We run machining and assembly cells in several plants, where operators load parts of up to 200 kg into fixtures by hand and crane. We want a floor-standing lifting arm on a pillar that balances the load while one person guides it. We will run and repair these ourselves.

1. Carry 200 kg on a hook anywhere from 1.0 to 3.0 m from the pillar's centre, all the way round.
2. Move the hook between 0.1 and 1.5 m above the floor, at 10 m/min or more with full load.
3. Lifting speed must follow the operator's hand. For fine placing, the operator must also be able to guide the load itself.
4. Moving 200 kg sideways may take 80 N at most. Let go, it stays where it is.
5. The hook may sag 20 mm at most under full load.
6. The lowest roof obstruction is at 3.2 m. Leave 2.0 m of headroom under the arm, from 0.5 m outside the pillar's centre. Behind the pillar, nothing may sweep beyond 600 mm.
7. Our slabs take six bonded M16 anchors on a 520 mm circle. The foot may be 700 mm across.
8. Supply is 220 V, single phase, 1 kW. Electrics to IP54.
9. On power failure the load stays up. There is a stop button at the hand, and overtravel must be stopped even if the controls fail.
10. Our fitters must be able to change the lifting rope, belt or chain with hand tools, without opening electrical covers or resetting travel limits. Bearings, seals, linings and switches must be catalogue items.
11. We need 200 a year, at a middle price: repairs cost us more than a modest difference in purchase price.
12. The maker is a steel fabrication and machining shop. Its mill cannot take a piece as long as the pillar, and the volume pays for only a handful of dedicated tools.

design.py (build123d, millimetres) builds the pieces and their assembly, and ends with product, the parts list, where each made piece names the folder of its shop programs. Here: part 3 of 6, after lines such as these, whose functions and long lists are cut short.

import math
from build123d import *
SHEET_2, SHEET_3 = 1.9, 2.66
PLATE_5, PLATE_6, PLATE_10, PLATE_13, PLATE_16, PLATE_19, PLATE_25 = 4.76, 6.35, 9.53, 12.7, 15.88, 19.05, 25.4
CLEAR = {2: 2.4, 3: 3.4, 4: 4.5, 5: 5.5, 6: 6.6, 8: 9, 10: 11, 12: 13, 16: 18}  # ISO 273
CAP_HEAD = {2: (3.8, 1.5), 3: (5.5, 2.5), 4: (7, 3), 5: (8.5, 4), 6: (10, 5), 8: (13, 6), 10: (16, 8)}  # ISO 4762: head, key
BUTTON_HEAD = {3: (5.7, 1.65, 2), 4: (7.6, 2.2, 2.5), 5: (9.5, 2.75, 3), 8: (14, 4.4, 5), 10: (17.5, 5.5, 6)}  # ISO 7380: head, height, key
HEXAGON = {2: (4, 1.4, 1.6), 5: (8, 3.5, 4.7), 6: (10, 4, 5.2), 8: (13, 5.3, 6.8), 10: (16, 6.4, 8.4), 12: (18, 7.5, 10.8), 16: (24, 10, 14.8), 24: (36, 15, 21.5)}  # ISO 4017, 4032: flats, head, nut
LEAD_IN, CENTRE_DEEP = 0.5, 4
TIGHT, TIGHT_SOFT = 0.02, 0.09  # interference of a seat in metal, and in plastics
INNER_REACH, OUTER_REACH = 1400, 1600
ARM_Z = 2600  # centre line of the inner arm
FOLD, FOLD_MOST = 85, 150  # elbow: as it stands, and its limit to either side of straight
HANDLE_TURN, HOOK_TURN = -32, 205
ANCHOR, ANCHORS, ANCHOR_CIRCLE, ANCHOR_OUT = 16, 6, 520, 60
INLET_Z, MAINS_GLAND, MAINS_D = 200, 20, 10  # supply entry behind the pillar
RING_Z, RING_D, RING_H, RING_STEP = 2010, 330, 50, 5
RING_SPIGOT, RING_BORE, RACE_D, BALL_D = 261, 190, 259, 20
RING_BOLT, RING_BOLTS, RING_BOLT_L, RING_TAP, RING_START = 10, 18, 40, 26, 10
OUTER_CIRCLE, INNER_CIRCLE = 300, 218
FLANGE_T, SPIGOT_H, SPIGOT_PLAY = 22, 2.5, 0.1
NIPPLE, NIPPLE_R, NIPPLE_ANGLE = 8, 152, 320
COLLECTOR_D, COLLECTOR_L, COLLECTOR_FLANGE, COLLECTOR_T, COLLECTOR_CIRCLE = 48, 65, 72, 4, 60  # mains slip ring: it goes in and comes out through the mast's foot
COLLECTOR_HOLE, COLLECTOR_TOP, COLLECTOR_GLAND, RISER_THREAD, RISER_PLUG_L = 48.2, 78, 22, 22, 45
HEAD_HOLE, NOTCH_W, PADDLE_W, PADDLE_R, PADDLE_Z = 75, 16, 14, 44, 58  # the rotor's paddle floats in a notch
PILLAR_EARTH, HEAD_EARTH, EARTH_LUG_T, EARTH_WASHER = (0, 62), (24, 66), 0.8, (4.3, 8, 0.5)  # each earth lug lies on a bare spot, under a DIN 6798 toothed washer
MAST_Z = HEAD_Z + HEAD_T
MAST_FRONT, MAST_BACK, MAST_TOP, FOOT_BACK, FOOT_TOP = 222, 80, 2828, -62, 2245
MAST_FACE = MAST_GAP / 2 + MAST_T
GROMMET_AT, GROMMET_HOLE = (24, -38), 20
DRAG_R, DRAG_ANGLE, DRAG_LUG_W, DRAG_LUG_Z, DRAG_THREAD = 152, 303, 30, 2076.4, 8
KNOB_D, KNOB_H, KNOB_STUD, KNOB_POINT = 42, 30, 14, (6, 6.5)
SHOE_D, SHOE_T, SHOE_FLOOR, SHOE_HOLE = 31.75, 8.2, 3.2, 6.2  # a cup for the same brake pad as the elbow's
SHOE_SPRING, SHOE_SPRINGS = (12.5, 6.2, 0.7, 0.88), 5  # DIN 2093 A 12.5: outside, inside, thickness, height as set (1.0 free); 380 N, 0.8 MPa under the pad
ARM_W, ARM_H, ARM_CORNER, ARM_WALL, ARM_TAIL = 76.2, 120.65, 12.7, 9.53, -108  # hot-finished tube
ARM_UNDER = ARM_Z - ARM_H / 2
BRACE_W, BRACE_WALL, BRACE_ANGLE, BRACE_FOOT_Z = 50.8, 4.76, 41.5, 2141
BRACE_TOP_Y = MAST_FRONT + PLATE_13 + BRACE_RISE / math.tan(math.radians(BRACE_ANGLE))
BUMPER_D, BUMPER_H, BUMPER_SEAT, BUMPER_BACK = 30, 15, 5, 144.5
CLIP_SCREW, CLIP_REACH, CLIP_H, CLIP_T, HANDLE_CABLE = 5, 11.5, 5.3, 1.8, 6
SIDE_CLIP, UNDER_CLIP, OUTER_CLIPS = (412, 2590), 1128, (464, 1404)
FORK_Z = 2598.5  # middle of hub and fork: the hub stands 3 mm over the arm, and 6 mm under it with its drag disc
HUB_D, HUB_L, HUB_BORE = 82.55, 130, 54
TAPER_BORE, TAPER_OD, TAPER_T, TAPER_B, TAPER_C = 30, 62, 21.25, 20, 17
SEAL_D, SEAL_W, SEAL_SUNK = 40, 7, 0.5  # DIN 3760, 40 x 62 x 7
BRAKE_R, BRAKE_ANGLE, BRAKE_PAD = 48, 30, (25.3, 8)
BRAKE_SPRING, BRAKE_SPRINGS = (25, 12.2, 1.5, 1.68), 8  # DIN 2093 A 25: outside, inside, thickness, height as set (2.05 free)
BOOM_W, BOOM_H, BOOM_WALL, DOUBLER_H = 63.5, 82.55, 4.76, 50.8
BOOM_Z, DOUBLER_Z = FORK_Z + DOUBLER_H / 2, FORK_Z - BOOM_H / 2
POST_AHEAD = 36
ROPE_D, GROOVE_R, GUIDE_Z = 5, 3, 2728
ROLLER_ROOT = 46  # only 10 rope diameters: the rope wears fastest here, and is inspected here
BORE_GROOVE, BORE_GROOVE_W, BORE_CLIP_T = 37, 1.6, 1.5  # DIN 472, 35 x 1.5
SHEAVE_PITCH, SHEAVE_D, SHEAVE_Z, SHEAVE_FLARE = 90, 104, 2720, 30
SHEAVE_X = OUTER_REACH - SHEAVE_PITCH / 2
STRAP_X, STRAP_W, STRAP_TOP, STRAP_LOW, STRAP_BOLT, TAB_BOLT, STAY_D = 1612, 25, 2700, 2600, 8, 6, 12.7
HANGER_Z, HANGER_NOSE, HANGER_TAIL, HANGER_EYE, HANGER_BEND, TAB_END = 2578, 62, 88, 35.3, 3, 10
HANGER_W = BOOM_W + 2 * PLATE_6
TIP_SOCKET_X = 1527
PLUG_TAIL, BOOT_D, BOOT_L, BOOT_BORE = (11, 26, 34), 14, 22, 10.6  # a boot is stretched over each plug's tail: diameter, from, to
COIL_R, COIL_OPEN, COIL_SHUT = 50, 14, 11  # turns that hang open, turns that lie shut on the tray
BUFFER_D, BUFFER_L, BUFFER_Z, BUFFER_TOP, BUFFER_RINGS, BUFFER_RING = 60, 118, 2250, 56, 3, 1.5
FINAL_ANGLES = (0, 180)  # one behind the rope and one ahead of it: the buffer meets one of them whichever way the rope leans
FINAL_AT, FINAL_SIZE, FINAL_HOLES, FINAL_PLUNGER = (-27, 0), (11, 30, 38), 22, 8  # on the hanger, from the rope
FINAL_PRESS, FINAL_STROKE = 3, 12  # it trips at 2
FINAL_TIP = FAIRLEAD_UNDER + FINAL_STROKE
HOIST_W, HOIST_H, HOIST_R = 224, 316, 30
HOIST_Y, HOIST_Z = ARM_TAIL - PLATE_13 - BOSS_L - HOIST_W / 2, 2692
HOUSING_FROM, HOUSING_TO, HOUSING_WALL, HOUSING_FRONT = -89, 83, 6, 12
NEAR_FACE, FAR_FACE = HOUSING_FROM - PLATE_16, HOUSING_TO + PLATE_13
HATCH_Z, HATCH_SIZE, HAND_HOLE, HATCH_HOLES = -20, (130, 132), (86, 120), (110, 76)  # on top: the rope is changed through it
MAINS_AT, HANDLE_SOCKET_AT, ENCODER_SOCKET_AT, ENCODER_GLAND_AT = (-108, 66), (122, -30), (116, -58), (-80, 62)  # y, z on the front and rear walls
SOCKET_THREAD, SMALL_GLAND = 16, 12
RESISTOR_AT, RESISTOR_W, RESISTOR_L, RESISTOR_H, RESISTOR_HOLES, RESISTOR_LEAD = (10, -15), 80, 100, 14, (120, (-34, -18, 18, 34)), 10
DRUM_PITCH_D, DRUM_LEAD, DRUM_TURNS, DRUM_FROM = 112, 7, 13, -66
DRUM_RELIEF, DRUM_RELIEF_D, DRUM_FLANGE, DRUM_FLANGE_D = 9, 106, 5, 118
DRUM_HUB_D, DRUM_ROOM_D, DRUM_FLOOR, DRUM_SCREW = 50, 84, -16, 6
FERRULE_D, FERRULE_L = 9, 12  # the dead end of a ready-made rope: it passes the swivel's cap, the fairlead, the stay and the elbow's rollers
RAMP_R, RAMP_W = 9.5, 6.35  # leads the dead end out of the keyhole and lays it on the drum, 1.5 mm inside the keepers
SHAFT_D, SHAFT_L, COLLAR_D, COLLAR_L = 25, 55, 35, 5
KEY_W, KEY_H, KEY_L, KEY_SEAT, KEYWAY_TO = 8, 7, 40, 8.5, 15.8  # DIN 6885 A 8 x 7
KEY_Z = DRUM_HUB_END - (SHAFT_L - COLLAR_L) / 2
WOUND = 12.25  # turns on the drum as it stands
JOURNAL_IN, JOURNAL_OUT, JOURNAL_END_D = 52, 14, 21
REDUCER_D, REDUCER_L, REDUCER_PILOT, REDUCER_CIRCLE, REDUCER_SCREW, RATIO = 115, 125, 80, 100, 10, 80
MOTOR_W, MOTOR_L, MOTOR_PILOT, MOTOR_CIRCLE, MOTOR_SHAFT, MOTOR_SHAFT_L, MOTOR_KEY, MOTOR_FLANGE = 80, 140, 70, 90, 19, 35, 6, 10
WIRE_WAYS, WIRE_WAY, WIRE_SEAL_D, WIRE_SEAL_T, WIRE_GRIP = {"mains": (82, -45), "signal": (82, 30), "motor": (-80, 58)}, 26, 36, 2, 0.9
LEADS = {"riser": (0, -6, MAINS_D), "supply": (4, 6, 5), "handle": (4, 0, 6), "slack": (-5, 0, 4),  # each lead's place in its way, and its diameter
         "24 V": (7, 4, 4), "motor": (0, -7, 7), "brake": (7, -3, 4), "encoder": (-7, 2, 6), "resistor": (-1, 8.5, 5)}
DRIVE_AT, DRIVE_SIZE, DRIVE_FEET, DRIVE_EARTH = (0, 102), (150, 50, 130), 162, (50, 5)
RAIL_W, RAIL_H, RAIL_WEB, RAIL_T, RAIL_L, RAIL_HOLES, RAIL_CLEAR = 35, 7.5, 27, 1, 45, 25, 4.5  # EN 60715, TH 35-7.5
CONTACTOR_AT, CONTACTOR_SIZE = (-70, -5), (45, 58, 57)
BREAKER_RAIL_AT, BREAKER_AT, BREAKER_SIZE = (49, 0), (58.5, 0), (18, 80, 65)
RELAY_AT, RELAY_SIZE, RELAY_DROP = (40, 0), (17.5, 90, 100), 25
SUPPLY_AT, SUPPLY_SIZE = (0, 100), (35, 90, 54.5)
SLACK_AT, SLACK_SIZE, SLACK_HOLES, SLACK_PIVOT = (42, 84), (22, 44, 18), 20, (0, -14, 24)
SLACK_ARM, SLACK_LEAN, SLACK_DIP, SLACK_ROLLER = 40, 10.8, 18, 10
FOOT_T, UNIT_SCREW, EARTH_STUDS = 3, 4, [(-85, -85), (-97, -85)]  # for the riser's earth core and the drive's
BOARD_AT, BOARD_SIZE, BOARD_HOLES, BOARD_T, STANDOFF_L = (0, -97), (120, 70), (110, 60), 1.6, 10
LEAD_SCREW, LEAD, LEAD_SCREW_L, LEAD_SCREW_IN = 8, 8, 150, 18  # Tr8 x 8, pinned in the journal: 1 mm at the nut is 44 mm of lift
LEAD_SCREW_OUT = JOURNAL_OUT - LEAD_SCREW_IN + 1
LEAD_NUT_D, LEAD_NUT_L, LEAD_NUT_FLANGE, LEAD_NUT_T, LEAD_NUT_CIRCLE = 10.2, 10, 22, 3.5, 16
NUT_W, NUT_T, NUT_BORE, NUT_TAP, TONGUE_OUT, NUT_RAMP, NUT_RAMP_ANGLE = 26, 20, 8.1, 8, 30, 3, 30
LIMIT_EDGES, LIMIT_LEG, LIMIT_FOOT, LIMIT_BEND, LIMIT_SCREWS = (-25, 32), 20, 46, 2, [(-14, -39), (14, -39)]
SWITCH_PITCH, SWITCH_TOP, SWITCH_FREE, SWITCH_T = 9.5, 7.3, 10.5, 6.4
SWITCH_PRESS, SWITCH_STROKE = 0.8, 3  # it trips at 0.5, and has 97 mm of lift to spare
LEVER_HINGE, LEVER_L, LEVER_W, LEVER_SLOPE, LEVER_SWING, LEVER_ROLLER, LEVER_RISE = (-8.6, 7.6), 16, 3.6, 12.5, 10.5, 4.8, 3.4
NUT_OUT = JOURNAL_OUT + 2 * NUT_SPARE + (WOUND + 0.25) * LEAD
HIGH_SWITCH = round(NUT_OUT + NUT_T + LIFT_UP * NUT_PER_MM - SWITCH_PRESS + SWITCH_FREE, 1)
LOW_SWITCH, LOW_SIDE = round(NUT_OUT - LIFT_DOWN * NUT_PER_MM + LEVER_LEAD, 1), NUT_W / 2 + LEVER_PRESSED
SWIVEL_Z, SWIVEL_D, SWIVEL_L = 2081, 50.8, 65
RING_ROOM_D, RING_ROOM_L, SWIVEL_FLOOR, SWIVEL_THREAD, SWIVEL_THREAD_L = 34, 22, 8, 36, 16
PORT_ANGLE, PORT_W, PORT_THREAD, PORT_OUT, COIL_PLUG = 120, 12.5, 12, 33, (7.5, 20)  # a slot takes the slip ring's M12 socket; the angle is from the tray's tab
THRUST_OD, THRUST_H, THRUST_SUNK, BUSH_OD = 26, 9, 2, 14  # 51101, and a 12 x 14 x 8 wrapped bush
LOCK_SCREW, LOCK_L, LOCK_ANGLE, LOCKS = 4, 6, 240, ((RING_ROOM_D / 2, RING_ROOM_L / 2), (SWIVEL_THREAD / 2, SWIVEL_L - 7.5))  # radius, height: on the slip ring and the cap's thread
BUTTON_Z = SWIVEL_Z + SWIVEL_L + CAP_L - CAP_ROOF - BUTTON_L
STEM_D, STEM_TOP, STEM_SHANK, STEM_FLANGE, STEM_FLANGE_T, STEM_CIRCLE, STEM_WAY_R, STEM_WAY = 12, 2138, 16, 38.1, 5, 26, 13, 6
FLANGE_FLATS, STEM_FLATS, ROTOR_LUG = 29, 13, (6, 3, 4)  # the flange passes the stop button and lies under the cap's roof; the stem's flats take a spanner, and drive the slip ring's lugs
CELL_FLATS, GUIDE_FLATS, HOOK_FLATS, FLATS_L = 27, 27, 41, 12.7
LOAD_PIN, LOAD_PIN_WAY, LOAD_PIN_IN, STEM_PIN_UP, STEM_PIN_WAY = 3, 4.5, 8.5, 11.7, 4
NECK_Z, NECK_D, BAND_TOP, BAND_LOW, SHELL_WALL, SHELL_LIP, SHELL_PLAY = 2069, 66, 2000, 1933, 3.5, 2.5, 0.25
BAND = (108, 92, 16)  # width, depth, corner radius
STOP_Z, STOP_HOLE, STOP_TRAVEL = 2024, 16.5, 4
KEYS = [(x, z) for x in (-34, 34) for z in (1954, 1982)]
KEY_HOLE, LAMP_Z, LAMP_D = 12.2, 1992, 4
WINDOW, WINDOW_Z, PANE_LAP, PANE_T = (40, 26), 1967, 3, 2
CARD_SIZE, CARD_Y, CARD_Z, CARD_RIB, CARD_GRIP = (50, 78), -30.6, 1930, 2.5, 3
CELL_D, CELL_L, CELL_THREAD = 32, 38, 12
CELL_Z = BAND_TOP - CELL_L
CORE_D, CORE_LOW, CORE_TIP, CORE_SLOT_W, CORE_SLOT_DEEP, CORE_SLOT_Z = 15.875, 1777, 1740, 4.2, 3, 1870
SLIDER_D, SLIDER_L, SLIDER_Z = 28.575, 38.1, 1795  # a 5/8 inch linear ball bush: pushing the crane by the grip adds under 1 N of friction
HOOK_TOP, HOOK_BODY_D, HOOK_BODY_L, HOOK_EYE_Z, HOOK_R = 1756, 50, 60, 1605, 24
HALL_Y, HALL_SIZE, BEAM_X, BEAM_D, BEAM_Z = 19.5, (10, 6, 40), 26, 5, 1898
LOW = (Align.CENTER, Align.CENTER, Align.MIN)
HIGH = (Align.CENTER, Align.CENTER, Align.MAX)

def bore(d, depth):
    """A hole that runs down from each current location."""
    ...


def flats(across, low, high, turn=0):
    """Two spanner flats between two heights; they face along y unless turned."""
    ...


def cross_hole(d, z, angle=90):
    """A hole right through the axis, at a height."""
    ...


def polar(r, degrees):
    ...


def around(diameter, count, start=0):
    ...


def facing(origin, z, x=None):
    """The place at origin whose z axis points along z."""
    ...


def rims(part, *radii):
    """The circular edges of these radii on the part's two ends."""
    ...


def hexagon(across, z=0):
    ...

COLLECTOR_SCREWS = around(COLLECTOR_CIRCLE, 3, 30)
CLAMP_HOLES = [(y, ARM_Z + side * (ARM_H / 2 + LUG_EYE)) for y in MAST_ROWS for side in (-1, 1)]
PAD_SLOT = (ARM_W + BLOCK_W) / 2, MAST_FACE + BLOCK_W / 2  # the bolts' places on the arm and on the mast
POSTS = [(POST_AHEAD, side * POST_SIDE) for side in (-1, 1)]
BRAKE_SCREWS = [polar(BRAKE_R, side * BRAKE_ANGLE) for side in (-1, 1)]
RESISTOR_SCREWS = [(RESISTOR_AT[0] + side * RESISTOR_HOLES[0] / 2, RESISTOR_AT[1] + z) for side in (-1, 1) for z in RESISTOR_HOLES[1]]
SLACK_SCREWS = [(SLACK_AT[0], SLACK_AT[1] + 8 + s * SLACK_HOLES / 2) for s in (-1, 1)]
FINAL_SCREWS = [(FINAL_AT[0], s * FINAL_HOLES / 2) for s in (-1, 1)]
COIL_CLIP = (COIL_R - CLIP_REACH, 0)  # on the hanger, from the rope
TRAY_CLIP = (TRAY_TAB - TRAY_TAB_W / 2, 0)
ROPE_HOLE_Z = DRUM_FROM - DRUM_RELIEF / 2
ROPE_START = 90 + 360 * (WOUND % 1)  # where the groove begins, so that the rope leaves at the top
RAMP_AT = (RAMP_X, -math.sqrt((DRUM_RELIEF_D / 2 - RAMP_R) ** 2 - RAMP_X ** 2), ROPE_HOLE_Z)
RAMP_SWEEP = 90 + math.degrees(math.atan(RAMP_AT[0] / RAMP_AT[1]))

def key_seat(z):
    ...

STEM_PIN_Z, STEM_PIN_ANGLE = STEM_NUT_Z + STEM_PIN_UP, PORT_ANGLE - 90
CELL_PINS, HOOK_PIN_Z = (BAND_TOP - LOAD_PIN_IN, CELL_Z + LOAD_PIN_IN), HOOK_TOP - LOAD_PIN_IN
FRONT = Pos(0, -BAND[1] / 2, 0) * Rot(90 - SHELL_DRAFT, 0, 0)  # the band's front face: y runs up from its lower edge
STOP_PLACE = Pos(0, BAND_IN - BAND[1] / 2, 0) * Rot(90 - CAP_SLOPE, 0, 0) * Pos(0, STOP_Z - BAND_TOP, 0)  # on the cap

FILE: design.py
def make_button_screw(d, length):
    head, high, key = BUTTON_HEAD[d]
    with BuildPart() as screw:
        with BuildSketch(Plane.XZ):
            with BuildLine():
                Polyline((0.35 * d, high), (0, high), (0, -length), (0.4 * d, -length), (d / 2, d / 10 - length), (d / 2, 0), (head / 2, 0), (head / 2, 0.15 * high))
                RadiusArc((head / 2, 0.15 * high), (0.35 * d, high), -0.6 * head)
            make_face()
        revolve(axis=Axis.Z)
        extrude(hexagon(key, high), amount=-0.6 * high, mode=Mode.SUBTRACT)
    return screw.part


def make_hex_bolt(d, length):
    across, high, _ = HEXAGON[d]
    with BuildPart() as bolt:
        extrude(hexagon(across), amount=high)
        Cylinder(d / 2, length, align=HIGH)
        chamfer(bolt.edges().sort_by(Axis.Z)[0], 0.6)
    return bolt.part


def make_set_screw(d, length):
    with BuildPart() as screw:
        Cylinder(d / 2, length, align=HIGH)
        chamfer(screw.edges().sort_by(Axis.Z)[0], d / 8)
        extrude(hexagon(d / 2), amount=-d / 2, mode=Mode.SUBTRACT)
    return screw.part


def make_nut(d, locking=False):
    across, _, high = HEXAGON[d]
    with BuildPart() as nut:
        extrude(hexagon(across), amount=high)
        if locking:
            Cylinder(0.47 * across, high + 0.3 * d, align=LOW)
        Hole(d / 2)
    return nut.part


def make_castle_nut():
    with BuildPart() as nut:
        extrude(hexagon(HEXAGON[STEM_D][0]), amount=10)
        Cylinder(8, 15, align=LOW)
        Hole(STEM_D / 2)
        with Locations(*[Pos(0, 0, 10) * Rot(0, 0, a) for a in (0, 60, 120)]):
            Box(20, 3.5, 5, align=LOW, mode=Mode.SUBTRACT)
    return nut.part


def make_spring_pin(length):
    with BuildPart() as pin:
        Cylinder(LOAD_PIN / 2, length)
        chamfer(rims(pin, LOAD_PIN / 2), 0.3)
        Hole(LOAD_PIN / 2 - 0.6)
        Box(0.36, LOAD_PIN, length, align=(Align.CENTER, Align.MAX, Align.CENTER), mode=Mode.SUBTRACT)
    return pin.part


def make_disc_spring(outside, inside, thick, high):
    """Drawn at the height to which it is set."""
    with BuildPart() as disc:
        with BuildSketch(Plane.XZ):
            Polygon((outside / 2, 0), (outside / 2, thick), (inside / 2, high), (inside / 2, high - thick), align=None)
        revolve(axis=Axis.Z)
    return disc.part


def make_snap_ring(d, wire, arc):
    with BuildPart() as ring:
        with BuildSketch(Plane.XZ):
            with Locations((d / 2, 0)):
                Circle(wire / 2)
        revolve(axis=Axis.Z, revolution_arc=arc)
    return ring.part


def make_ring(inside, outside, high):
    """Washers, bushes, inserts and ferrules."""
    with BuildPart() as ring:
        Cylinder(outside / 2, high, align=LOW)
        Hole(inside / 2)
    return ring.part


def make_pin(d, length):
    with BuildPart() as pin:
        Cylinder(d / 2, length, align=LOW)
        chamfer(rims(pin, d / 2), min(LEAD_IN, length / 15))
    return pin.part


def make_anchor_rod():
    with BuildPart() as rod:
        Cylinder(ANCHOR / 2, ANCHOR_OUT, align=HIGH)
    return rod.part


def make_insert(d, length):
    with BuildPart() as insert:
        Cylinder((d + 1) / 2, length, align=HIGH)
        Hole(d / 2)
    return insert.part


def make_circlip(groove, wide, lug, thick):
    r = groove / 2
    with BuildPart() as clip:
        with BuildSketch():
            with Locations((-wide / 4, 0)):
                Circle(r + 0.75 * wide)
            with Locations((r, 0)):
                RectangleRounded(2 * lug, 2.4 * lug, 1.5)
            Circle(r, mode=Mode.SUBTRACT)
            Rectangle(groove, lug / 2, align=(Align.MIN, Align.CENTER), mode=Mode.SUBTRACT)
        extrude(amount=thick)
    return clip.part


def make_bore_circlip():
    r = BORE_GROOVE / 2
    with BuildPart() as clip:
        with BuildSketch():
            Circle(r)
            with Locations((0, -0.6)):
                Circle(r - 2.6, mode=Mode.SUBTRACT)
            with Locations((0, -r)):
                Rectangle(16.6, 5.4, align=(Align.CENTER, Align.MIN))  # lugs
            Circle(r, mode=Mode.INTERSECT)
            Rectangle(6.6, r, align=(Align.CENTER, Align.MAX), mode=Mode.SUBTRACT)
        extrude(amount=BORE_CLIP_T)
    return clip.part


def make_key():
    with BuildPart() as key:
        with BuildSketch():
            SlotOverall(KEY_L, KEY_W)
        extrude(amount=KEY_H)
    return key.part


def make_standoff(d, length):
    with BuildPart() as standoff:
        extrude(hexagon(CAP_HEAD[d][0]), amount=length)
        Cylinder(d / 2, 6, align=HIGH)
        with Locations((0, 0, length)):
            bore(d, 2 * d + 1)
    return standoff.part


def make_cable_clip():
    """The screw is at the origin, the cable runs along y."""
    with BuildPart() as clip:
        with BuildSketch():
            SlotCenterPoint((CLIP_REACH / 2, 0), (0, 0), 12)
            Rectangle(2 * CLIP_REACH, 12, mode=Mode.INTERSECT)
        extrude(amount=CLIP_T)
        with Locations(facing((CLIP_REACH, 0, CLIP_H), (0, 1, 0))):
            Cylinder(CLIP_H, 12)
            Hole(HANDLE_CABLE / 2)
        Hole(5.3 / 2)
    return clip.part


def make_bumper():
    with BuildPart() as bumper:
        Cylinder(BUMPER_D / 2, BUMPER_H, align=LOW)
        fillet(bumper.edges().sort_by(Axis.Z)[-1], 1.5)
        with Locations((0, 0, BUMPER_H)):
            CounterBoreHole(CLEAR[CLIP_SCREW] / 2, 5.5, BUMPER_H - BUMPER_SEAT)
    return bumper.part


def make_grease_nipple():
    with BuildPart() as nipple:
        extrude(hexagon(9), amount=3)
        with BuildSketch(Plane.XZ):
            Polygon((0, -5.5), (NIPPLE / 2, -5.5), (NIPPLE / 2, 1), (3, 1), (3, 10), (2.45, 11.5), (2.45, 13), (3.25, 14), (3.25, 15), (1.6, 17.5), (0, 17.5), align=None)
        revolve(axis=Axis.Z)
    return nipple.part


def make_drag_knob():
    """The stud's shoulder is on z = 0, and its point below."""
    with BuildPart() as knob:
        with BuildSketch(Plane.XY.offset(KNOB_STUD)):
            Circle(KNOB_D / 2)
            with PolarLocations(KNOB_D / 2 + 3, 10):
                Circle(4.5, mode=Mode.SUBTRACT)
        extrude(amount=KNOB_H)
        with Locations((0, 0, KNOB_STUD + KNOB_H)):
            Cone(KNOB_D / 2 - 3, KNOB_D / 5, 8, align=LOW)
        Cylinder(DRAG_THREAD / 2, KNOB_STUD, align=LOW)
        Cylinder(KNOB_POINT[0] / 2, KNOB_POINT[1], align=HIGH)
    return knob.part


def make_tipped_screw(d, length):
    """A set screw whose brass tip ends on z = 0."""
    with BuildPart() as screw:
        Cylinder(0.24 * d, length, align=LOW)
        with Locations((0, 0, 0.24 * d)):
            Cylinder(d / 2, length - 0.24 * d, align=LOW)
        extrude(hexagon(d / 2, length), amount=-0.6 * d, mode=Mode.SUBTRACT)
    return screw.part


# ================================================================ bought bearings and seals
def make_slewing_outer_ring():
    with BuildPart() as ring:
        Cylinder(RING_D / 2, RING_H, align=LOW)
        chamfer(rims(ring, RING_D / 2), 1)
        Hole(RING_SPIGOT / 2)
        with Locations((0, 0, (RING_H + RING_STEP) / 2)):
            Torus(RACE_D / 2, BALL_D / 2)  # the row of balls
        with Locations(*[facing((x, y, 0), (0, 0, -1)) for x, y in around(OUTER_CIRCLE, RING_BOLTS, RING_START)]):
            bore(RING_BOLT, RING_TAP)
        with Locations(facing((*polar(NIPPLE_R, NIPPLE_ANGLE), 0), (0, 0, -1))):
            bore(4, RING_TAP)  # grease port
    return ring.part


def make_slewing_inner_ring():
    with BuildPart() as ring:
        with Locations((0, 0, RING_STEP)):
            Cylinder(RING_SPIGOT / 2 - 1, RING_H, align=LOW)
        Hole(RING_BORE / 2)
        chamfer(rims(ring, RING_BORE / 2, RING_SPIGOT / 2 - 1), 1)
        with Locations((0, 0, (RING_H + RING_STEP) / 2)):
            Torus(RACE_D / 2, BALL_D / 2 + 0.1, mode=Mode.SUBTRACT)
        with Locations(*[(x, y, RING_H + RING_STEP) for x, y in around(INNER_CIRCLE, RING_BOLTS, RING_START)]):
            bore(RING_BOLT, RING_TAP)
    return ring.part


def make_taper_outer_ring():
    with BuildPart() as ring:
        Cylinder(TAPER_OD / 2, TAPER_C, align=LOW)
        fillet(ring.edges().filter_by(GeomType.CIRCLE).sort_by(Axis.Z)[0], 1)
        Cone(24.3, 28.5, TAPER_C, align=LOW, mode=Mode.SUBTRACT)
    return ring.part


def make_taper_inner_ring():
    back = TAPER_T - TAPER_B
    with BuildPart() as ring:
        with BuildSketch(Plane.XZ):  # with its rollers and cage
            Polygon((TAPER_BORE / 2, back), (20, back), (20, 2.5), (24.85, 2.5), (28.3, 16.5), (23, 18), (23, TAPER_T), (TAPER_BORE / 2 + 1, TAPER_T), (TAPER_BORE / 2, TAPER_T - 1), align=None)
        revolve(axis=Axis.Z)
    return ring.part


def make_shaft_seal():
    r, out = SEAL_D / 2, TAPER_OD / 2
    with BuildPart() as seal:
        with BuildSketch(Plane.XZ):
            Polygon((out - 0.8, 0), (out, 0.7), (out, SEAL_W - 0.7), (out - 0.8, SEAL_W), (out - 3, SEAL_W), (out - 3, 2), (r + 2.5, 2), (r + 2.5, 6.5), (r + 1.5, 6.5), (r, 5), (r + 1.5, 2), (r + 1.5, 0), align=None)
        revolve(axis=Axis.Z)
    return seal.part


def make_bearing_inner(inside, outside, wide):
    with BuildPart() as ring:
        Cylinder(inside / 2 + 0.16 * (outside - inside), wide, align=LOW)
        Hole(inside / 2)
        chamfer(rims(ring, inside / 2), 0.6)
    return ring.part


def make_bearing_outer(inside, outside, wide):
    with BuildPart() as ring:
        Cylinder(outside / 2, wide, align=LOW)
        Hole(inside / 2 + 0.16 * (outside - inside) + 0.05)
        with Locations((0, 0, wide), facing((0, 0, 0), (0, 0, -1))):
            bore(outside - 0.3 * (outside - inside), 0.3)  # the seals lie below the faces
    return ring.part


def make_ball_bush():
    with BuildPart() as bush:
        Cylinder(SLIDER_D / 2, SLIDER_L, align=LOW)
        chamfer(rims(bush, SLIDER_D / 2), LEAD_IN)
        Hole(CORE_D / 2 + 0.02)
        with Locations((0, 0, SLIDER_L), facing((0, 0, 0), (0, 0, -1))):
            bore(23, 0.8)  # the seals lie below the faces
    return bush.part


def make_thrust_housing_washer():
    with BuildPart() as washer:
        Cylinder(THRUST_OD / 2, 3.2, align=LOW)
        Hole((STEM_D + 1) / 2)
        with Locations((0, 0, THRUST_H / 2)):
            Torus((STEM_D + THRUST_OD) / 4, 2.4)  # the balls in their cage
    return washer.part


def make_thrust_shaft_washer():
    with BuildPart() as washer:
        with Locations((0, 0, THRUST_H)):
            Cylinder(THRUST_OD / 2 - 0.1, 3.2, align=HIGH)
        Hole(STEM_D / 2)
        with Locations((0, 0, THRUST_H / 2)):
            Torus((STEM_D + THRUST_OD) / 4, 2.43, mode=Mode.SUBTRACT)
    return washer.part


# ================================================================ bought drive
def make_reducer_case():
    with BuildPart() as case:
        Cylinder(REDUCER_D / 2, REDUCER_L - 24, align=LOW)
        with BuildSketch():
            RectangleRounded(MOTOR_W + 2, MOTOR_W + 2, 8)
        extrude(amount=REDUCER_L)
        Cylinder(REDUCER_PILOT / 2 - 0.01, 4, align=HIGH)
        with Locations((0, 0, REDUCER_L)):
            bore(MOTOR_PILOT, 4)
            bore(36.1, REDUCER_L - 70)
            with Locations(*around(MOTOR_CIRCLE, 4, 45)):
                bore(6, 14)
        with Locations((0, 0, 70)):
            bore(84, 50)
        with Locations((0, 0, 92)):
            bore(50.1, 12)
        with Locations((0, 0, 70)):
            bore(COLLAR_D + 0.1, 80)
        with Locations(*[facing((x, y, 0), (0, 0, -1)) for x, y in around(REDUCER_CIRCLE, 4, 45)]):
            bore(REDUCER_SCREW, 20)
    return case.part

def make_reducer_output():
    with BuildPart() as output:
        Cylinder(SHAFT_D / 2, SHAFT_L, align=HIGH)
        chamfer(output.edges().sort_by(Axis.Z)[0], 1)
        with Locations((0, 0, -COLLAR_L)):
            Cylinder(COLLAR_D / 2, COLLAR_L + 21, align=LOW)
        with Locations((0, 0, 20.1)):
            Cylinder(41.5, 49.8, align=LOW)  # planet carrier
        extrude(key_seat(KEY_Z - FAR_FACE), amount=KEY_H, mode=Mode.SUBTRACT)
    return output.part


def make_reducer_input():
    with BuildPart() as hub:
        with Locations((0, 0, 91.9)):
            Cylinder(25, 11.8, align=HIGH)  # its bearing
        with Locations((0, 0, REDUCER_L - 5)):
            Cylinder(18, REDUCER_L - 75.5, align=HIGH)
            bore(MOTOR_SHAFT, MOTOR_SHAFT_L - 4)
            Box(MOTOR_SHAFT / 2 + 2.8, MOTOR_KEY, MOTOR_SHAFT_L - 4, align=(Align.MIN, Align.CENTER, Align.MAX), mode=Mode.SUBTRACT)
    return hub.part


def make_motor_stator():
    with BuildPart() as stator:
        with BuildSketch() as body:
            Rectangle(MOTOR_W, MOTOR_W)
            chamfer(body.vertices(), 25)
        extrude(amount=MOTOR_L - 24)  # windings and brake
        with BuildSketch():
            RectangleRounded(MOTOR_W, MOTOR_W, 8)
        extrude(amount=MOTOR_FLANGE)
        Cylinder(MOTOR_W / 2 - 4, MOTOR_L, align=LOW)  # encoder cap
        Cylinder(MOTOR_PILOT / 2 - 0.01, 3, align=HIGH)
        with Locations(*[(-MOTOR_W / 2, 0, z) for z in (40, 75, 105)]):
            Box(24, 22, 18)  # power, brake and encoder plugs
        with Locations(*around(MOTOR_CIRCLE, 4, 45)):
            Hole(CLEAR[6] / 2)
        with Locations((0, 0, 125)):
            bore(MOTOR_SHAFT + 0.1, 130)
        with Locations((0, 0, 76)):
            bore(43, 62)
    return stator.part


def make_motor_rotor():
    with BuildPart() as rotor:
        with Locations((0, 0, 124)):
            Cylinder(MOTOR_SHAFT / 2, 124 + MOTOR_SHAFT_L, align=HIGH)
        chamfer(rotor.edges().sort_by(Axis.Z)[0], LEAD_IN)
        with BuildSketch(Plane.YZ):
            with Locations((0, 14 - MOTOR_SHAFT_L)):
                SlotOverall(22, MOTOR_KEY, rotation=90)  # DIN 6885 A 6 x 6
        extrude(amount=MOTOR_SHAFT / 2 + 2.5)
        with Locations((0, 0, 14.1)):
            Cylinder(21, 61.8, align=LOW)
    return rotor.part


def make_lead_screw():
    with BuildPart() as screw:
        Cylinder((LEAD_SCREW - 0.04) / 2, LEAD_SCREW_L, align=LOW)
        chamfer(screw.edges().filter_by(GeomType.CIRCLE), 1)
        cross_hole(LOAD_PIN, JOURNAL_OUT / 2 - LEAD_SCREW_OUT, 0)
    return screw.part


def make_lead_screw_nut():
    with BuildPart() as nut:
        Cylinder(LEAD_NUT_FLANGE / 2, LEAD_NUT_T, align=LOW)
        with Locations((0, 0, -LEAD_NUT_L)):
            Cylinder(LEAD_NUT_D / 2, LEAD_NUT_L + LEAD_NUT_T + 1.5, align=LOW)
        Hole((LEAD_SCREW + 0.02) / 2)
        with PolarLocations(LEAD_NUT_CIRCLE / 2, 4):
            Hole(CLEAR[3] / 2)
    return nut.part


# ================================================================ bought electrics
def make_servo_drive():
    w, h, high = DRIVE_SIZE
    with BuildPart() as drive:
        Box(w, h, high, align=LOW)
        fillet(drive.edges().filter_by(Axis.Z), 2)
        with BuildSketch():
            SlotCenterToCenter(DRIVE_FEET, 12)
        extrude(amount=FOOT_T)
        with GridLocations(DRIVE_FEET, 0, 2, 1):
            Hole(CLEAR[UNIT_SCREW] / 2)
        with Locations((0, h / 2, 12)):
            with GridLocations(12, 0, 11, 1):
                Box(7, 24, high, align=LOW, mode=Mode.SUBTRACT)  # fins
        with Locations((0, -10, high)):
            with GridLocations(28, 0, 5, 1):
                Box(22, 12, 10, align=LOW)  # plugs: bus, mains, resistor, encoder, motor
        with Locations((-42, 5, high)):
            with GridLocations(28, 0, 2, 1):
                Box(22, 10, 10, align=LOW)  # safe torque off; travel limits and brake output
        with Locations((*DRIVE_EARTH, high)):
            bore(UNIT_SCREW, 9)  # earth terminal
    return drive.part


def make_rail():
    with BuildPart() as rail:
        with BuildSketch(Plane.YZ):
            Rectangle(RAIL_WEB, RAIL_H, align=(Align.CENTER, Align.MIN))
            with Locations((0, RAIL_H)):
                Rectangle(RAIL_W, RAIL_T, align=(Align.CENTER, Align.MAX))
            with Locations((0, RAIL_T)):
                Rectangle(RAIL_WEB - 2 * RAIL_T, RAIL_H, align=(Align.CENTER, Align.MIN), mode=Mode.SUBTRACT)
        extrude(amount=RAIL_L / 2, both=True)
        with GridLocations(RAIL_HOLES, 0, 2, 1):
            Hole(CLEAR[UNIT_SCREW] / 2)
    return rail.part


def rail_unit(size, step, drop):
    """A case whose catches grip a rail along x; its terminals lie on a step at each end, lower than its front."""
    w, h, high = size
    with BuildPart() as unit:
        with Locations((0, 0, RAIL_CLEAR)):
            Box(w, h, high, align=LOW)
        fillet(unit.edges().filter_by(Axis.Z), 2)
        with Locations((0, 0, RAIL_H)):
            Box(w, RAIL_W, RAIL_T, align=HIGH, mode=Mode.SUBTRACT)
            Box(w, RAIL_W - 1.6, RAIL_H, align=HIGH, mode=Mode.SUBTRACT)
        with Locations(*[(0, side * h / 2, RAIL_CLEAR + high - drop) for side in (-1, 1)]):
            Box(w, 2 * step, drop, align=LOW, mode=Mode.SUBTRACT)
    return unit.part


def make_contactor():
    _, h, high = CONTACTOR_SIZE
    with BuildPart() as contactor:
        add(rail_unit(CONTACTOR_SIZE, 13, 12))
        with Locations(*[(0, side * h / 2, RAIL_CLEAR + high - 12) for side in (-1, 1)]):
            with GridLocations(9, 0, 5, 1):
                Box(5, 16, 5, align=HIGH, mode=Mode.SUBTRACT)  # terminals
    return contactor.part


def make_breaker():
    w, _, high = BREAKER_SIZE
    with BuildPart() as breaker:
        add(rail_unit(BREAKER_SIZE, 17.5, 18))
        with Locations((0, 6, RAIL_CLEAR + high)):
            Box(w - 4, 6, 9, align=LOW)  # toggle
    return breaker.part


def make_safety_relay():
    return rail_unit(RELAY_SIZE, 16, RELAY_DROP)


def make_power_supply():
    return rail_unit(SUPPLY_SIZE, 22.5, 22)


def make_braking_resistor():
    with BuildPart() as resistor:
        Box(RESISTOR_W, RESISTOR_L, RESISTOR_H, align=LOW)
        with Locations((0, 0, RESISTOR_H)):
            with GridLocations(8, 0, 9, 1):
                Box(4, RESISTOR_L, 5, align=HIGH, mode=Mode.SUBTRACT)
        with BuildSketch():
            RectangleRounded(RESISTOR_W, RESISTOR_HOLES[0] + 16, 4)
        extrude(amount=FOOT_T)
        with Locations(*[(z - RESISTOR_AT[1], y - RESISTOR_AT[0]) for y, z in RESISTOR_SCREWS]):
            Hole(CLEAR[UNIT_SCREW] / 2)
    return resistor.part


def make_slack_switch():
    with BuildPart() as switch:
        Box(*SLACK_SIZE, align=LOW)
        fillet(switch.edges().filter_by(Axis.Z), 2)
        with Locations((0, SLACK_PIVOT[1], SLACK_SIZE[2])):
            bore(5.1, SLACK_SIZE[2] - 2)
            with Locations((0, 0, -6)):
                bore(9.1, 4)
        with Locations(*[(0, y - SLACK_AT[1]) for _, y in SLACK_SCREWS]):
            Hole(CLEAR[UNIT_SCREW] / 2)
    return switch.part


def make_slack_rod():
    x, y = polar(SLACK_ARM, 180 + SLACK_LEAN)
    with BuildPart() as rod:
        with Locations(SLACK_PIVOT):
            Cylinder(2.5, SLACK_PIVOT[2] - 2.1, align=HIGH)
            with Locations((0, 0, SLACK_SIZE[2] - SLACK_PIVOT[2] - 6.05)):
                Cylinder(4.5, 3.9, align=HIGH)  # its cam
            with Locations((x, y)):
                Cylinder(SLACK_ROLLER / 2, HOUSING_TO - DRUM_FROM + DRUM_RELIEF - SLACK_PIVOT[2], align=LOW)
        with BuildSketch(Plane(SLACK_PIVOT)):
            SlotCenterPoint((x / 2, y / 2), (x, y), SLACK_ROLLER + 2)
        extrude(amount=-3)
    return rod.part


def switch_body():
    with BuildPart() as body:
        with Locations((0, 2.2)):
            Box(19.8, 10.2, SWITCH_T, align=LOW)
        with Locations(*[(x, -6.1, SWITCH_T / 2) for x in (-8, 0.8, 8)]):
            Box(0.5, 6.4, 3.2)
        with GridLocations(SWITCH_PITCH, 0, 2, 1):
            Hole(2.35 / 2)
    return body.part


def make_switch_case():
    with BuildPart() as case:
        add(switch_body())
        with Locations(facing((0, SWITCH_TOP, SWITCH_T / 2), (0, 1, 0))):
            bore(2.1, 2 * SWITCH_STROKE)
    return case.part


def make_switch_plunger():
    with BuildPart() as plunger:
        with Locations(facing((0, SWITCH_FREE, SWITCH_T / 2), (0, 1, 0))):
            Cylinder(1, SWITCH_FREE - SWITCH_TOP + SWITCH_STROKE, align=HIGH)
    return plunger.part


def make_low_switch_case():
    with BuildPart() as case:
        add(switch_body())
        with Locations((*LEVER_HINGE, SWITCH_T / 2)):
            Cylinder(0.65, LEVER_W + 0.2, mode=Mode.SUBTRACT)
    return case.part


def make_low_switch_lever():
    with BuildPart() as lever:
        with Locations(Pos(*LEVER_HINGE, SWITCH_T / 2) * Rot(0, 0, LEVER_SLOPE)):
            Cylinder(0.6, LEVER_W)
            Box(LEVER_L, 0.3, LEVER_W, align=(Align.MIN, Align.CENTER, Align.CENTER))
            with Locations((LEVER_L, LEVER_RISE)):
                Box(2, LEVER_RISE, LEVER_W, align=(Align.CENTER, Align.MAX, Align.CENTER))
                Cylinder(LEVER_ROLLER / 2, LEVER_W - 0.6)
    return lever.part


def make_final_switch_case():
    with BuildPart() as case:
        Box(*FINAL_SIZE, align=LOW)
        fillet(case.edges().filter_by(Axis.Z), 2)
        with Locations(facing((0, 0, 0), (0, 0, -1))):
            bore(FINAL_PLUNGER + 0.1, 2 * FINAL_STROKE)
        with Locations(*[facing((0, y, 0), (0, 0, -1)) for _, y in FINAL_SCREWS]):
            bore(3, 7)
    return case.part


def make_final_switch_plunger():
    with BuildPart() as plunger:
        with Locations((0, 0, FINAL_STROKE)):
            Cylinder(FINAL_PLUNGER / 2, FINAL_STROKE + SHEET_3 + FINAL_TIP, align=HIGH)
        chamfer(plunger.edges().sort_by(Axis.Z)[0], LEAD_IN)
    return plunger.part


def make_gland(thread, cable):
    across = thread + 4
    with BuildPart() as gland:
        Cylinder(across / 2, across + 2, align=LOW)
        fillet(gland.edges().sort_by(Axis.Z)[-1], across / 5)
        extrude(hexagon(across + 1), amount=5)
        extrude(hexagon(across + 1, 7), amount=across / 2.5)
        Cylinder(thread / 2, 8, align=HIGH)
        Hole(cable / 2)
    return gland.part


def make_grommet():
    with BuildPart() as grommet:
        Cylinder(GROMMET_HOLE / 2, PLATE_5, align=LOW)
        Cone(GROMMET_HOLE / 2 - 0.5, GROMMET_HOLE / 2 + 0.8, 2, align=HIGH)
        with Locations((0, 0, PLATE_5)):
            Cylinder(GROMMET_HOLE / 2 + 2.5, 2, align=LOW)
        Hole(14 / 2)
    return grommet.part


def make_wire_bush():
    with BuildPart() as bush:
        Cylinder(STEM_WAY / 2 + 0.04, STEM_FLANGE_T, align=HIGH)
        Cylinder(STEM_WAY / 2 + 0.8, 0.8, align=LOW)
        Hole(4.4 / 2)
    return bush.part


def make_socket():
    with BuildPart() as socket:
        extrude(hexagon(19), amount=4)
        with Locations((0, 0, -10)):
            Cylinder(SOCKET_THREAD / 2, 24, align=LOW)
        with Locations((0, 0, 14)):
            bore(13, 9)
    return socket.part


def make_socket_nut():
    with BuildPart() as nut:
        extrude(hexagon(19), amount=2.8)
        Hole(SOCKET_THREAD / 2)
    return nut.part


def make_plug():
    """The socket's face is on z = 0."""
    tail, start, end = PLUG_TAIL
    with BuildPart() as plug:
        with BuildSketch(Plane.XZ):
            Polygon((0, -8), (6.4, -8), (6.4, 0), (SOCKET_THREAD / 2, 0), (SOCKET_THREAD / 2, -8), (10, -8), (10, 5), (8.5, 6), (8.5, 22), (tail / 2, start), (tail / 2, end), (0, end), align=None)
        revolve(axis=Axis.Z)
        with Locations((0, 0, end)):
            bore(HANDLE_CABLE, 12)
    return plug.part


def make_plug_boot():
    _, start, end = PLUG_TAIL
    with BuildPart() as boot:
        with BuildSketch(Plane.XZ):
            Polygon((BOOT_BORE / 2, start), (BOOT_D / 2, start), (BOOT_D / 2, end + 1), (HANDLE_CABLE / 2 + 1, start + BOOT_L), (HANDLE_CABLE / 2, start + BOOT_L),
                    (HANDLE_CABLE / 2, end), (BOOT_BORE / 2, end), align=None)
        revolve(axis=Axis.Z)
    return boot.part


def make_mains_plug():
    with BuildPart() as plug:
        with Locations((0, 0, 18)):
            Box(44, 38, 36)
        fillet(plug.edges(), 6)
        with Locations(*[(30, y, z) for y, z in ((0, 28), (-8, 12), (8, 12))]):
            Box(20, 1.8, 7)
    return plug.part


def make_earth_lug():
    with BuildPart() as lug:
        with BuildSketch():
            Circle(4.5)
            Rectangle(4.5, 18, align=(Align.CENTER, Align.MIN))
        extrude(amount=EARTH_LUG_T)
        with Locations((0, 13, 0)):
            Box(4.5, 10, 4.5, align=LOW)
        Hole(4.3 / 2)
    return lug.part


def make_collector_stator():
    with BuildPart() as stator:
        Cylinder(COLLECTOR_FLANGE / 2, COLLECTOR_T, align=LOW)
        Cylinder(COLLECTOR_D / 2, COLLECTOR_L, align=HIGH)
        chamfer(stator.edges().sort_by(Axis.Z)[0], 2)
        extrude(hexagon(24, -COLLECTOR_L), amount=-COLLECTOR_GLAND)  # its gland carries the hanging lead
        with Locations((0, 0, -COLLECTOR_L)):
            bore(MAINS_D, COLLECTOR_GLAND)
        with Locations((0, 0, COLLECTOR_T)):
            bore(30.1, COLLECTOR_L)
        with Locations((0, 0, -10)):
            bore(38.1, 40)
        with Locations(*COLLECTOR_SCREWS):
            Hole(CLEAR[5] / 2)
    return stator.part


def make_collector_rotor():
    with BuildPart() as rotor:
        with Locations((0, 0, COLLECTOR_TOP - 10)):
            Cylinder(15, COLLECTOR_TOP - 10 + COLLECTOR_L - COLLECTOR_T - 0.1, align=HIGH)
            Cylinder(RISER_THREAD / 2, 10, align=LOW)  # socket
        with Locations((0, 0, -10.1)):
            Cylinder(19, 39.8, align=HIGH)  # the rings
        with BuildSketch(Plane.XY.offset(PADDLE_Z)):
            SlotCenterPoint((0, PADDLE_R / 2), (0, PADDLE_R), PADDLE_W)
        extrude(amount=6)
    return rotor.part


def make_riser_plug():
    """The socket's face is on z = 0."""
    with BuildPart() as plug:
        with BuildSketch(Plane.XZ):
            Polygon((0, 0), (RISER_THREAD / 2, 0), (RISER_THREAD / 2, -9), (13.5, -9), (13.5, 8), (12, 9), (12, RISER_PLUG_L - 14), (9, RISER_PLUG_L - 10), (9, RISER_PLUG_L), (0, RISER_PLUG_L), align=None)
        revolve(axis=Axis.Z)
        with Locations((0, 0, RISER_PLUG_L)):
            bore(MAINS_D, 14)
    return plug.part


def make_coil_plug():
    """The socket's face is on z = 0, and the cable leaves along y."""
    knee, out = COIL_PLUG
    with BuildPart() as plug:
        with Locations((0, 0, -7)):
            Cylinder(7.25, 9, align=LOW)
        Cylinder(5.5, knee + 5.5, align=LOW)
        fillet(plug.edges().sort_by(Axis.Z)[-1], 3)
        bore(PORT_THREAD, 7)
        with Locations(facing((0, out, knee), (0, 1, 0))):
            Cylinder(4.5, out, align=HIGH)
            bore(HANDLE_CABLE, 8)
    return plug.part


def make_slip_ring_stator():
    with BuildPart() as stator:
        Cylinder(RING_ROOM_D / 2 - 0.02, RING_ROOM_L, align=LOW)
        with Locations(facing((0, 0, RING_ROOM_L / 2), (1, 0, 0))):
            Cylinder(PORT_THREAD / 2, PORT_OUT, align=LOW)  # socket
        Hole(24.1 / 2)
    return stator.part


def make_slip_ring_rotor():
    with BuildPart() as rotor:
        Cylinder(12, RING_ROOM_L - 0.3, align=LOW)
        Hole((STEM_D + 0.05) / 2)
        with GridLocations(0, STEM_FLATS + 0.1 + ROTOR_LUG[1], 1, 2):
            Box(*ROTOR_LUG, align=HIGH)
    return rotor.part


def make_stop_body():
    with BuildPart() as body:
        Cylinder(10, 5, align=LOW)
        fillet(body.edges().sort_by(Axis.Z)[-1], 1.2)
        Cylinder(8, 9.5, align=HIGH)
        Box(11, 11, 28, align=HIGH)  # two contacts
        with Locations((0, 0, 5)):
            bore(13.4, STOP_TRAVEL + 1)
    return body.part


def make_stop_head():
    with BuildPart() as head:
        with Locations((0, 0, 10)):
            Cylinder(15, 13, align=LOW)
        fillet(head.edges().sort_by(Axis.Z)[-1], 7)
        with Locations((0, 0, STOP_TRAVEL)):
            Cylinder(6.6, 8, align=LOW)
    return head.part


def make_panel_nut(thread, across, high=2.5):
    with BuildPart() as nut:
        extrude(hexagon(across), amount=high)
        Hole(thread / 2)
    return nut.part


def make_push_button():
    with BuildPart() as button:
        Cylinder(7, 1.5, align=LOW)
        Cylinder(4.5, 3, align=LOW)
        chamfer(button.edges().sort_by(Axis.Z)[-1], 0.6)
        Cylinder(6, 12, align=HIGH)
        Cylinder(5, 18, align=HIGH)
    return button.part


def make_lamp_pipe():
    with BuildPart() as pipe:
        Cylinder(LAMP_D / 2 + 1, 1, align=LOW)
        Cylinder((LAMP_D + TIGHT_SOFT) / 2, 9, align=HIGH)
    return pipe.part


def make_display():
    """Stands on the board's underside by its pin header."""
    reach = CARD_Y + BAND[1] / 2 - SHELL_WALL - 1.5
    with BuildPart() as display:
        with Locations((0, 0, reach)):
            Box(WINDOW[0] + 4, WINDOW[1] + 8, 5, align=HIGH)
        with Locations((0, -WINDOW[1] / 2 - 2)):
            Box(10.2, 2.5, reach, align=LOW)
    return display.part


def make_hall_sensor():
    with BuildPart() as sensor:
        Box(*HALL_SIZE, align=LOW)
    return sensor.part


def make_load_cell():
    with BuildPart() as cell:
        Cylinder(CELL_D / 2, CELL_L, align=LOW)
        chamfer(rims(cell, CELL_D / 2), 2)
        with Locations((0, 0, CELL_L), facing((0, 0, 0), (0, 0, -1))):
            bore(CELL_THREAD, 17)
        for low, pin in zip((CELL_L - FLATS_L, 0), CELL_PINS):
            flats(CELL_FLATS, low, low + FLATS_L)
            cross_hole(LOAD_PIN, pin - CELL_Z)
    return cell.part


def make_rope_buffer():
    with BuildPart() as buffer:
        with BuildSketch(Plane.XZ):
            Polygon((ROPE_D / 2, 0), (BUFFER_D / 2 - 2, 0), (BUFFER_D / 2, 2), (BUFFER_D / 2, BUFFER_L - 30), (BUFFER_TOP / 2, BUFFER_L), (ROPE_D / 2, BUFFER_L), align=None)
            with Locations(*[(BUFFER_D / 2, k * (BUFFER_L - 34) / BUFFER_RINGS) for k in range(1, BUFFER_RINGS + 1)]):
                Circle(BUFFER_RING, mode=Mode.SUBTRACT)
        revolve(axis=Axis.Z)
    return buffer.part


def make_hook_swivel():
    with BuildPart() as body:
        Cylinder(HOOK_BODY_D / 2, HOOK_BODY_L, align=HIGH)
        chamfer(rims(body, HOOK_BODY_D / 2), 3)
        bore(CELL_THREAD, 20)
        flats(HOOK_FLATS, -FLATS_L, 0)
        cross_hole(LOAD_PIN, -LOAD_PIN_IN)
        with Locations((0, 0, -30)):
            bore(34.1, 20)
            bore(20.1, HOOK_BODY_L)
    return body.part


def make_hook():
    eye, neck = HOOK_EYE_Z - HOOK_TOP, -HOOK_BODY_L - 36
    with BuildPart() as hook:
        with BuildSketch(Plane((0, 0, neck + 4), (-1, 0, 0), (0, 0, -1))):
            Ellipse(8, 7)
        with BuildSketch(Plane((-6, 0, neck - 20), (-1, 0, 0.3), (-0.3, 0, -1))):
            Ellipse(8, 7)
        for angle, deep, wide in ((150, 9, 7), (190, 10, 8), (230, 10, 8), (270, 9.5, 8), (310, 8, 7), (350, 6, 5.5), (20, 3.5, 3.5)):
            c, s = polar(1, angle)
            with BuildSketch(Plane((HOOK_R * c, 0, eye + HOOK_R * s), (c, 0, s), (-s, 0, c))):
                Ellipse(deep, wide)
        loft()
        with Locations((0, 0, neck)):
            Box(24, 30, 32, align=LOW)  # clevis
        with Locations(facing((0, 0, neck + 14), (0, 1, 0))):
            Cylinder(7, 38)  # its pin
        with Locations((0, 0, -30.1)):
            Cylinder(17, 19.8, align=HIGH)
            Cylinder(10, HOOK_BODY_L - 24, align=HIGH)
        with BuildSketch(Plane.XZ):
            Polygon((0, neck - 8), (3, neck - 6), (HOOK_R - 1.5, eye + 6), (HOOK_R - 4, eye + 5), align=None)  # latch
        extrude(amount=2.5, both=True)
    return hook.part


# ================================================================ places
X, Y, Z = Vector(1, 0, 0), Vector(0, 1, 0), Vector(0, 0, 1)
SIDES = (-1, 1)
WORLD, UPRIGHT, OVER = Location(), Rot(90, 0, 0), Rot(0, 180, 0)
OUTER = Pos(0, INNER_REACH, 0) * Rot(0, 0, 90 + FOLD)
HOIST = facing((0, HOIST_Y, HOIST_Z), X, Y)
NEAR, FAR = HOIST * Pos(0, 0, NEAR_FACE) * OVER, HOIST * Pos(0, 0, FAR_FACE)
MOTOR = FAR * Pos(0, 0, REDUCER_L)
TIP = Pos((OUTER * Pos(OUTER_REACH, 0, 0)).position)
HANDLE = TIP * Rot(0, 0, HANDLE_TURN)


def near(x, y, out=0):
    """On the bearing plate, under the drive cover."""
    return HOIST * Pos(x, y, NEAR_FACE - out) * OVER


def on_wall(side, at, out=0):
    """On the hoist's front (1) or rear (-1) wall."""
    return HOIST * facing((side * (HOIST_W / 2 + out), *at), side * X, Z)


PADS = [facing((0, MAST_FRONT, BRACE_FOOT_Z), Y, X), facing((0, BRACE_TOP_Y, ARM_UNDER), -Z, X)]
PAD_BOLTS = [pad * Pos(side * x, 0, 0) for pad, x in zip(PADS, PAD_SLOT[::-1]) for side in SIDES]
CLAMPS = {side: [facing((side * MAST_FACE, y, z), side * X) for y, z in CLAMP_HOLES] for side in SIDES}
BUMPERS = [facing((side * ARM_W / 2, INNER_REACH - BUMPER_BACK, ARM_Z), side * X) for side in SIDES]
HUB_ENDS = [facing((0, INNER_REACH, FORK_Z), side * Z) for side in SIDES]
BRAKE_STACK = BRAKE_SPRINGS * BRAKE_SPRING[-1]
BRAKES = [OUTER * Pos(x, y, FORK_Z - HUB_L / 2 - BRAKE_PAD[1] - BRAKE_STACK) for x, y in BRAKE_SCREWS]  # the floors of the drag screws
FAIRLEAD = OUTER * Pos(OUTER_REACH, 0, HANGER_Z)
SHEAVE = OUTER * Pos(SHEAVE_X, 0, SHEAVE_Z) * UPRIGHT
PULLEYS = [*[OUTER * Pos(x, y, GUIDE_Z) for x, y in POSTS], SHEAVE]
TABS = [OUTER * facing((STRAP_X, side * (HANGER_W / 2 + SHEET_3), STRAP_LOW), side * Y, X) for side in SIDES]
STAY = OUTER * Pos(STRAP_X, 0, STRAP_TOP) * UPRIGHT
TIP_SOCKET = OUTER * facing((TIP_SOCKET_X, 0, HANGER_Z), -Z)
SOCKETS = [on_wall(1, HANDLE_SOCKET_AT), on_wall(-1, ENCODER_SOCKET_AT), TIP_SOCKET]
CLIPS = [facing((-ARM_W / 2, *SIDE_CLIP), -X, -Z), facing((0, UNDER_CLIP, ARM_UNDER), -Z, -X),
         *[OUTER * facing((r, 0, z), -Z, Y) for r, z in zip(OUTER_CLIPS, (DOUBLER_Z - DOUBLER_H / 2, BOOM_Z - BOOM_H / 2))],
         OUTER * facing((OUTER_REACH + COIL_CLIP[0], 0, HANGER_Z), -Z, X), HANDLE * facing((*TRAY_CLIP, SWIVEL_Z), Z, -X)]
SWITCHES = [NEAR * facing((LOW_SIDE, -LIMIT_LEG, LOW_SWITCH), Y, -Z), NEAR * facing((0, -LIMIT_LEG - SHEET_2, HIGH_SWITCH), -Y, -X)]
LOW_SWITCHES = [SWITCHES[0] * Pos(0, 0, k * SWITCH_T) for k in (0, 1)]  # the second is stacked on the first, and drops drive and brake by itself
FINALS = [FAIRLEAD * Rot(0, 0, angle) * Pos(*FINAL_AT, SHEET_3) for angle in FINAL_ANGLES]
LEAD_NUT = NEAR * Pos(0, 0, NUT_OUT + NUT_T)
SLACK = HOIST * Pos(*SLACK_AT, HOUSING_TO) * OVER
EARTHS = [near(*EARTH_STUDS[0]), Pos(*PILLAR_EARTH, RING_Z + SPIGOT_H) * Rot(0, 0, 180), Pos(*HEAD_EARTH, MAST_Z) * Rot(0, 0, 180),
          near(*EARTH_STUDS[1]), near(*DRIVE_AT) * Pos(*DRIVE_EARTH, DRIVE_SIZE[2]) * Rot(0, 0, -90)]
BOARD = near(*BOARD_AT, STANDOFF_L)
CARD = HANDLE * facing((0, CARD_Y, CARD_Z + CARD_SIZE[1] / 2), Y, -X)
STOP, PANEL = HANDLE * Pos(0, 0, BAND_TOP) * STOP_PLACE, HANDLE * Pos(0, 0, BAND_LOW) * FRONT
BUTTONS = [PANEL * Pos(x, z - BAND_LOW, 0) * Rot(0, 0, 90) for x, z in KEYS]
SHOE_PAD = Pos(*polar(DRAG_R, DRAG_ANGLE), RING_Z + RING_H)
SHOE = SHOE_PAD * Pos(0, 0, BRAKE_PAD[1] + SHOE_FLOOR - SHOE_T)
KNOB = SHOE * Pos(0, 0, SHOE_T + SHOE_SPRINGS * SHOE_SPRING[-1])
RISER_PLUG = Pos(0, 0, RING_Z + SPIGOT_H + COLLECTOR_TOP)
MAINS_LOOP, MAINS_LOOP_R = Pos(470, 15, 0), 70  # spare cable lies behind the pillar
MAINS_PLUG = Pos(420, 190, 0) * Rot(0, 0, 80)
ROPE_STOP = HOIST * facing((0, -math.sqrt(DRUM_ROOM_D ** 2 - FERRULE_D ** 2) / 2, ROPE_HOLE_Z), Y)
BUFFER_STOP = TIP * Pos(0, 0, BUFFER_Z - FERRULE_L)  # a second ferrule carries the buffer, and fixes its height on every new rope
HATCH = HOIST * facing((0, HOIST_H / 2, HATCH_Z), Y, X)
RAILS = [near(*CONTACTOR_AT), near(*BREAKER_RAIL_AT), FAR * Pos(*SUPPLY_AT, 0) * Rot(0, 0, 90)]
BODY = HANDLE * Pos(0, 0, SWIVEL_Z) * Rot(0, 0, PORT_ANGLE)
LOCK_PLACES = [BODY * facing((*polar(r, LOCK_ANGLE), z), (*polar(1, LOCK_ANGLE), 0)) for r, z in LOCKS]
PORT = BODY * facing((PORT_OUT, 0, RING_ROOM_L / 2), X, Z)
STEM_PIN = HANDLE * facing((0, 0, STEM_PIN_Z), (*polar(1, STEM_PIN_ANGLE), 0))
LOAD_PINS = [HANDLE * facing((0, 0, z), Y) for z in (*CELL_PINS, HOOK_PIN_Z)]


def disc_stack(seat, high, count):
    """Disc springs that face each other in turn; the first stands on its rim."""
    return [seat * Pos(0, 0, (k + k % 2) * high) * (OVER if k % 2 else WORLD) for k in range(count)]


def at(frame, *point):
    return [round(v, 3) for v in (frame * Pos(*point)).position]


def way(frame, heading):
    return [round(v, 4) for v in ((frame * Pos(heading)).position - frame.position).normalized()]


# ================================================================ rope and cables
BREAKER_TERMINALS = NEAR_FACE - RAIL_CLEAR - 47


def run(body, frame, *stations):
    """Points of a cable on one body: each is a place and a heading in the frame."""
    return [[body, at(frame, *point), way(frame, Vector(heading))] for point, heading in stations]


def cable(d, through, finish="black rubber"):
    return {"d": d, "finish": finish, "through": through}


def wire(d, finish, *stations):
    """A lead inside the hoist."""
    return cable(d, run("head", HOIST, *stations), finish)


def passes(way, lead, *levels):
    """Stations of a lead in one of the hoist's wire ways."""
    return [((WIRE_WAYS[way][0] + LEADS[lead][0], WIRE_WAYS[way][1] + LEADS[lead][1], z), -Z) for z in levels]


def through_clip(body, k, sense):
    return run(body, CLIPS[k], *[((CLIP_REACH, sense * y, CLIP_H), sense * Y) for y in (-6, 6)])


def helix(body, frame, r, start, heights, step):
    """Points a step of degrees apart, at these heights."""
    rise = [(b - a) / math.radians(abs(step)) / 2 for a, b in zip([heights[0], *heights], [*heights[1:], heights[-1]])]
    return run(body, frame, *[((*polar(r, start + k * step), z), (*polar(r, start + k * step + math.copysign(90, step)), dz)) for k, (z, dz) in enumerate(zip(heights, rise))])

def rope():
    r, bend = DRUM_PITCH_D / 2, (ROLLER_ROOT + ROPE_D) / 2
    leaves = DRUM_FROM + WOUND * DRUM_LEAD
    wound = run("drum", HOIST, ((0, FERRULE_L - DRUM_ROOM_D / 2, ROPE_HOLE_Z), -Y), ((0, RAMP_AT[1], ROPE_HOLE_Z), -Y))
    wound += run("drum", HOIST * Pos(*RAMP_AT), *[((*polar(RAMP_R + ROPE_D / 2, -a), 0), (*polar(1, -a - 90), 0)) for a in (RAMP_SWEEP / 2, RAMP_SWEEP)])
    wound += run("drum", HOIST, ((*polar((DRUM_RELIEF_D + ROPE_D) / 2, 220), ROPE_HOLE_Z + 1.5), (*polar(1, 130), 0.08)))
    wound += helix("drum", HOIST, r, ROPE_START, [DRUM_FROM + k * DRUM_LEAD / 8 for k in range(int(8 * WOUND) + 1)], -45)
    roller = PULLEYS[1] * Rot(0, 0, -FOLD)
    start, meets = Vector(at(HOIST, 0, r, leaves)), Vector(at(roller, 0, -bend, 0))
    rise = Vector(SHEAVE_X - POST_AHEAD, 0, SHEAVE_Z + SHEAVE_PITCH / 2 - GUIDE_Z)
    free = run("head", WORLD, (start, meets - start), (meets - (meets - start).normalized() * 60, meets - start))
    free += run("outer arm", PULLEYS[1], *[((*polar(bend, a - 90), 0), (*polar(1, a), 0)) for a in (-FOLD, -FOLD / 2)], ((0, -bend, 0), rise))
    free += run("outer arm", SHEAVE, *[((*polar(SHEAVE_PITCH / 2, a), 0), (*polar(1, a - 90), 0)) for a in (90, 45, 0)])
    free += run("outer arm", TIP, ((0, 0, STRAP_TOP), -Z)) + run("swivel", TIP, ((0, 0, BUTTON_Z), -Z))
    return [cable(ROPE_D, wound, "steel"), cable(ROPE_D, free, "steel")]


def coil():
    """From the tip's socket round the rope to the swivel."""
    top, shut = HANGER_Z - CLIP_H, SWIVEL_Z + 14
    sweep_open = 360 * COIL_OPEN + (HANDLE_TURN - 90 - FOLD) % 360
    steps, gap = round(sweep_open / 90), HANDLE_CABLE + 0.5
    drop, least = top - shut - COIL_SHUT * gap, steps * gap / 4
    heights = [top - least * k / steps - (drop - least) * (1 - (1 - k / steps) ** 2) for k in range(1, steps + 1)]
    hangs = OUTER * Pos(OUTER_REACH, 0, 0)
    points = run("outer arm", OUTER, ((TIP_SOCKET_X, 0, HANGER_Z + 10), Z), ((TIP_SOCKET_X + 8, -20, HANGER_Z + 32), (0.4, -1, 0)), ((OUTER_REACH - 42, -46, HANGER_Z + 8), (0.6, -0.3, -1)), ((OUTER_REACH, -COIL_R, top - 4), X))
    points += through_clip("outer arm", 4, -1)
    points += helix("outer arm", hangs, COIL_R, sweep_open / steps, heights[:8], sweep_open / steps)
    points += helix("swivel", hangs, COIL_R, 9 * sweep_open / steps, heights[8:], sweep_open / steps)
    points += helix("swivel", HANDLE, COIL_R, 90, [heights[-1] - k * gap / 4 for k in range(1, 4 * COIL_SHUT)], 90)
    points += through_clip("swivel", 5, -1)
    points += run("swivel", HANDLE, ((*polar(63, 45), SWIVEL_Z + 8), (*polar(1, 138), 0.08))) + run("swivel", PORT, *[((0, COIL_PLUG[1] + y, COIL_PLUG[0]), -Y) for y in (0, -8)])
    return cable(HANDLE_CABLE, points)
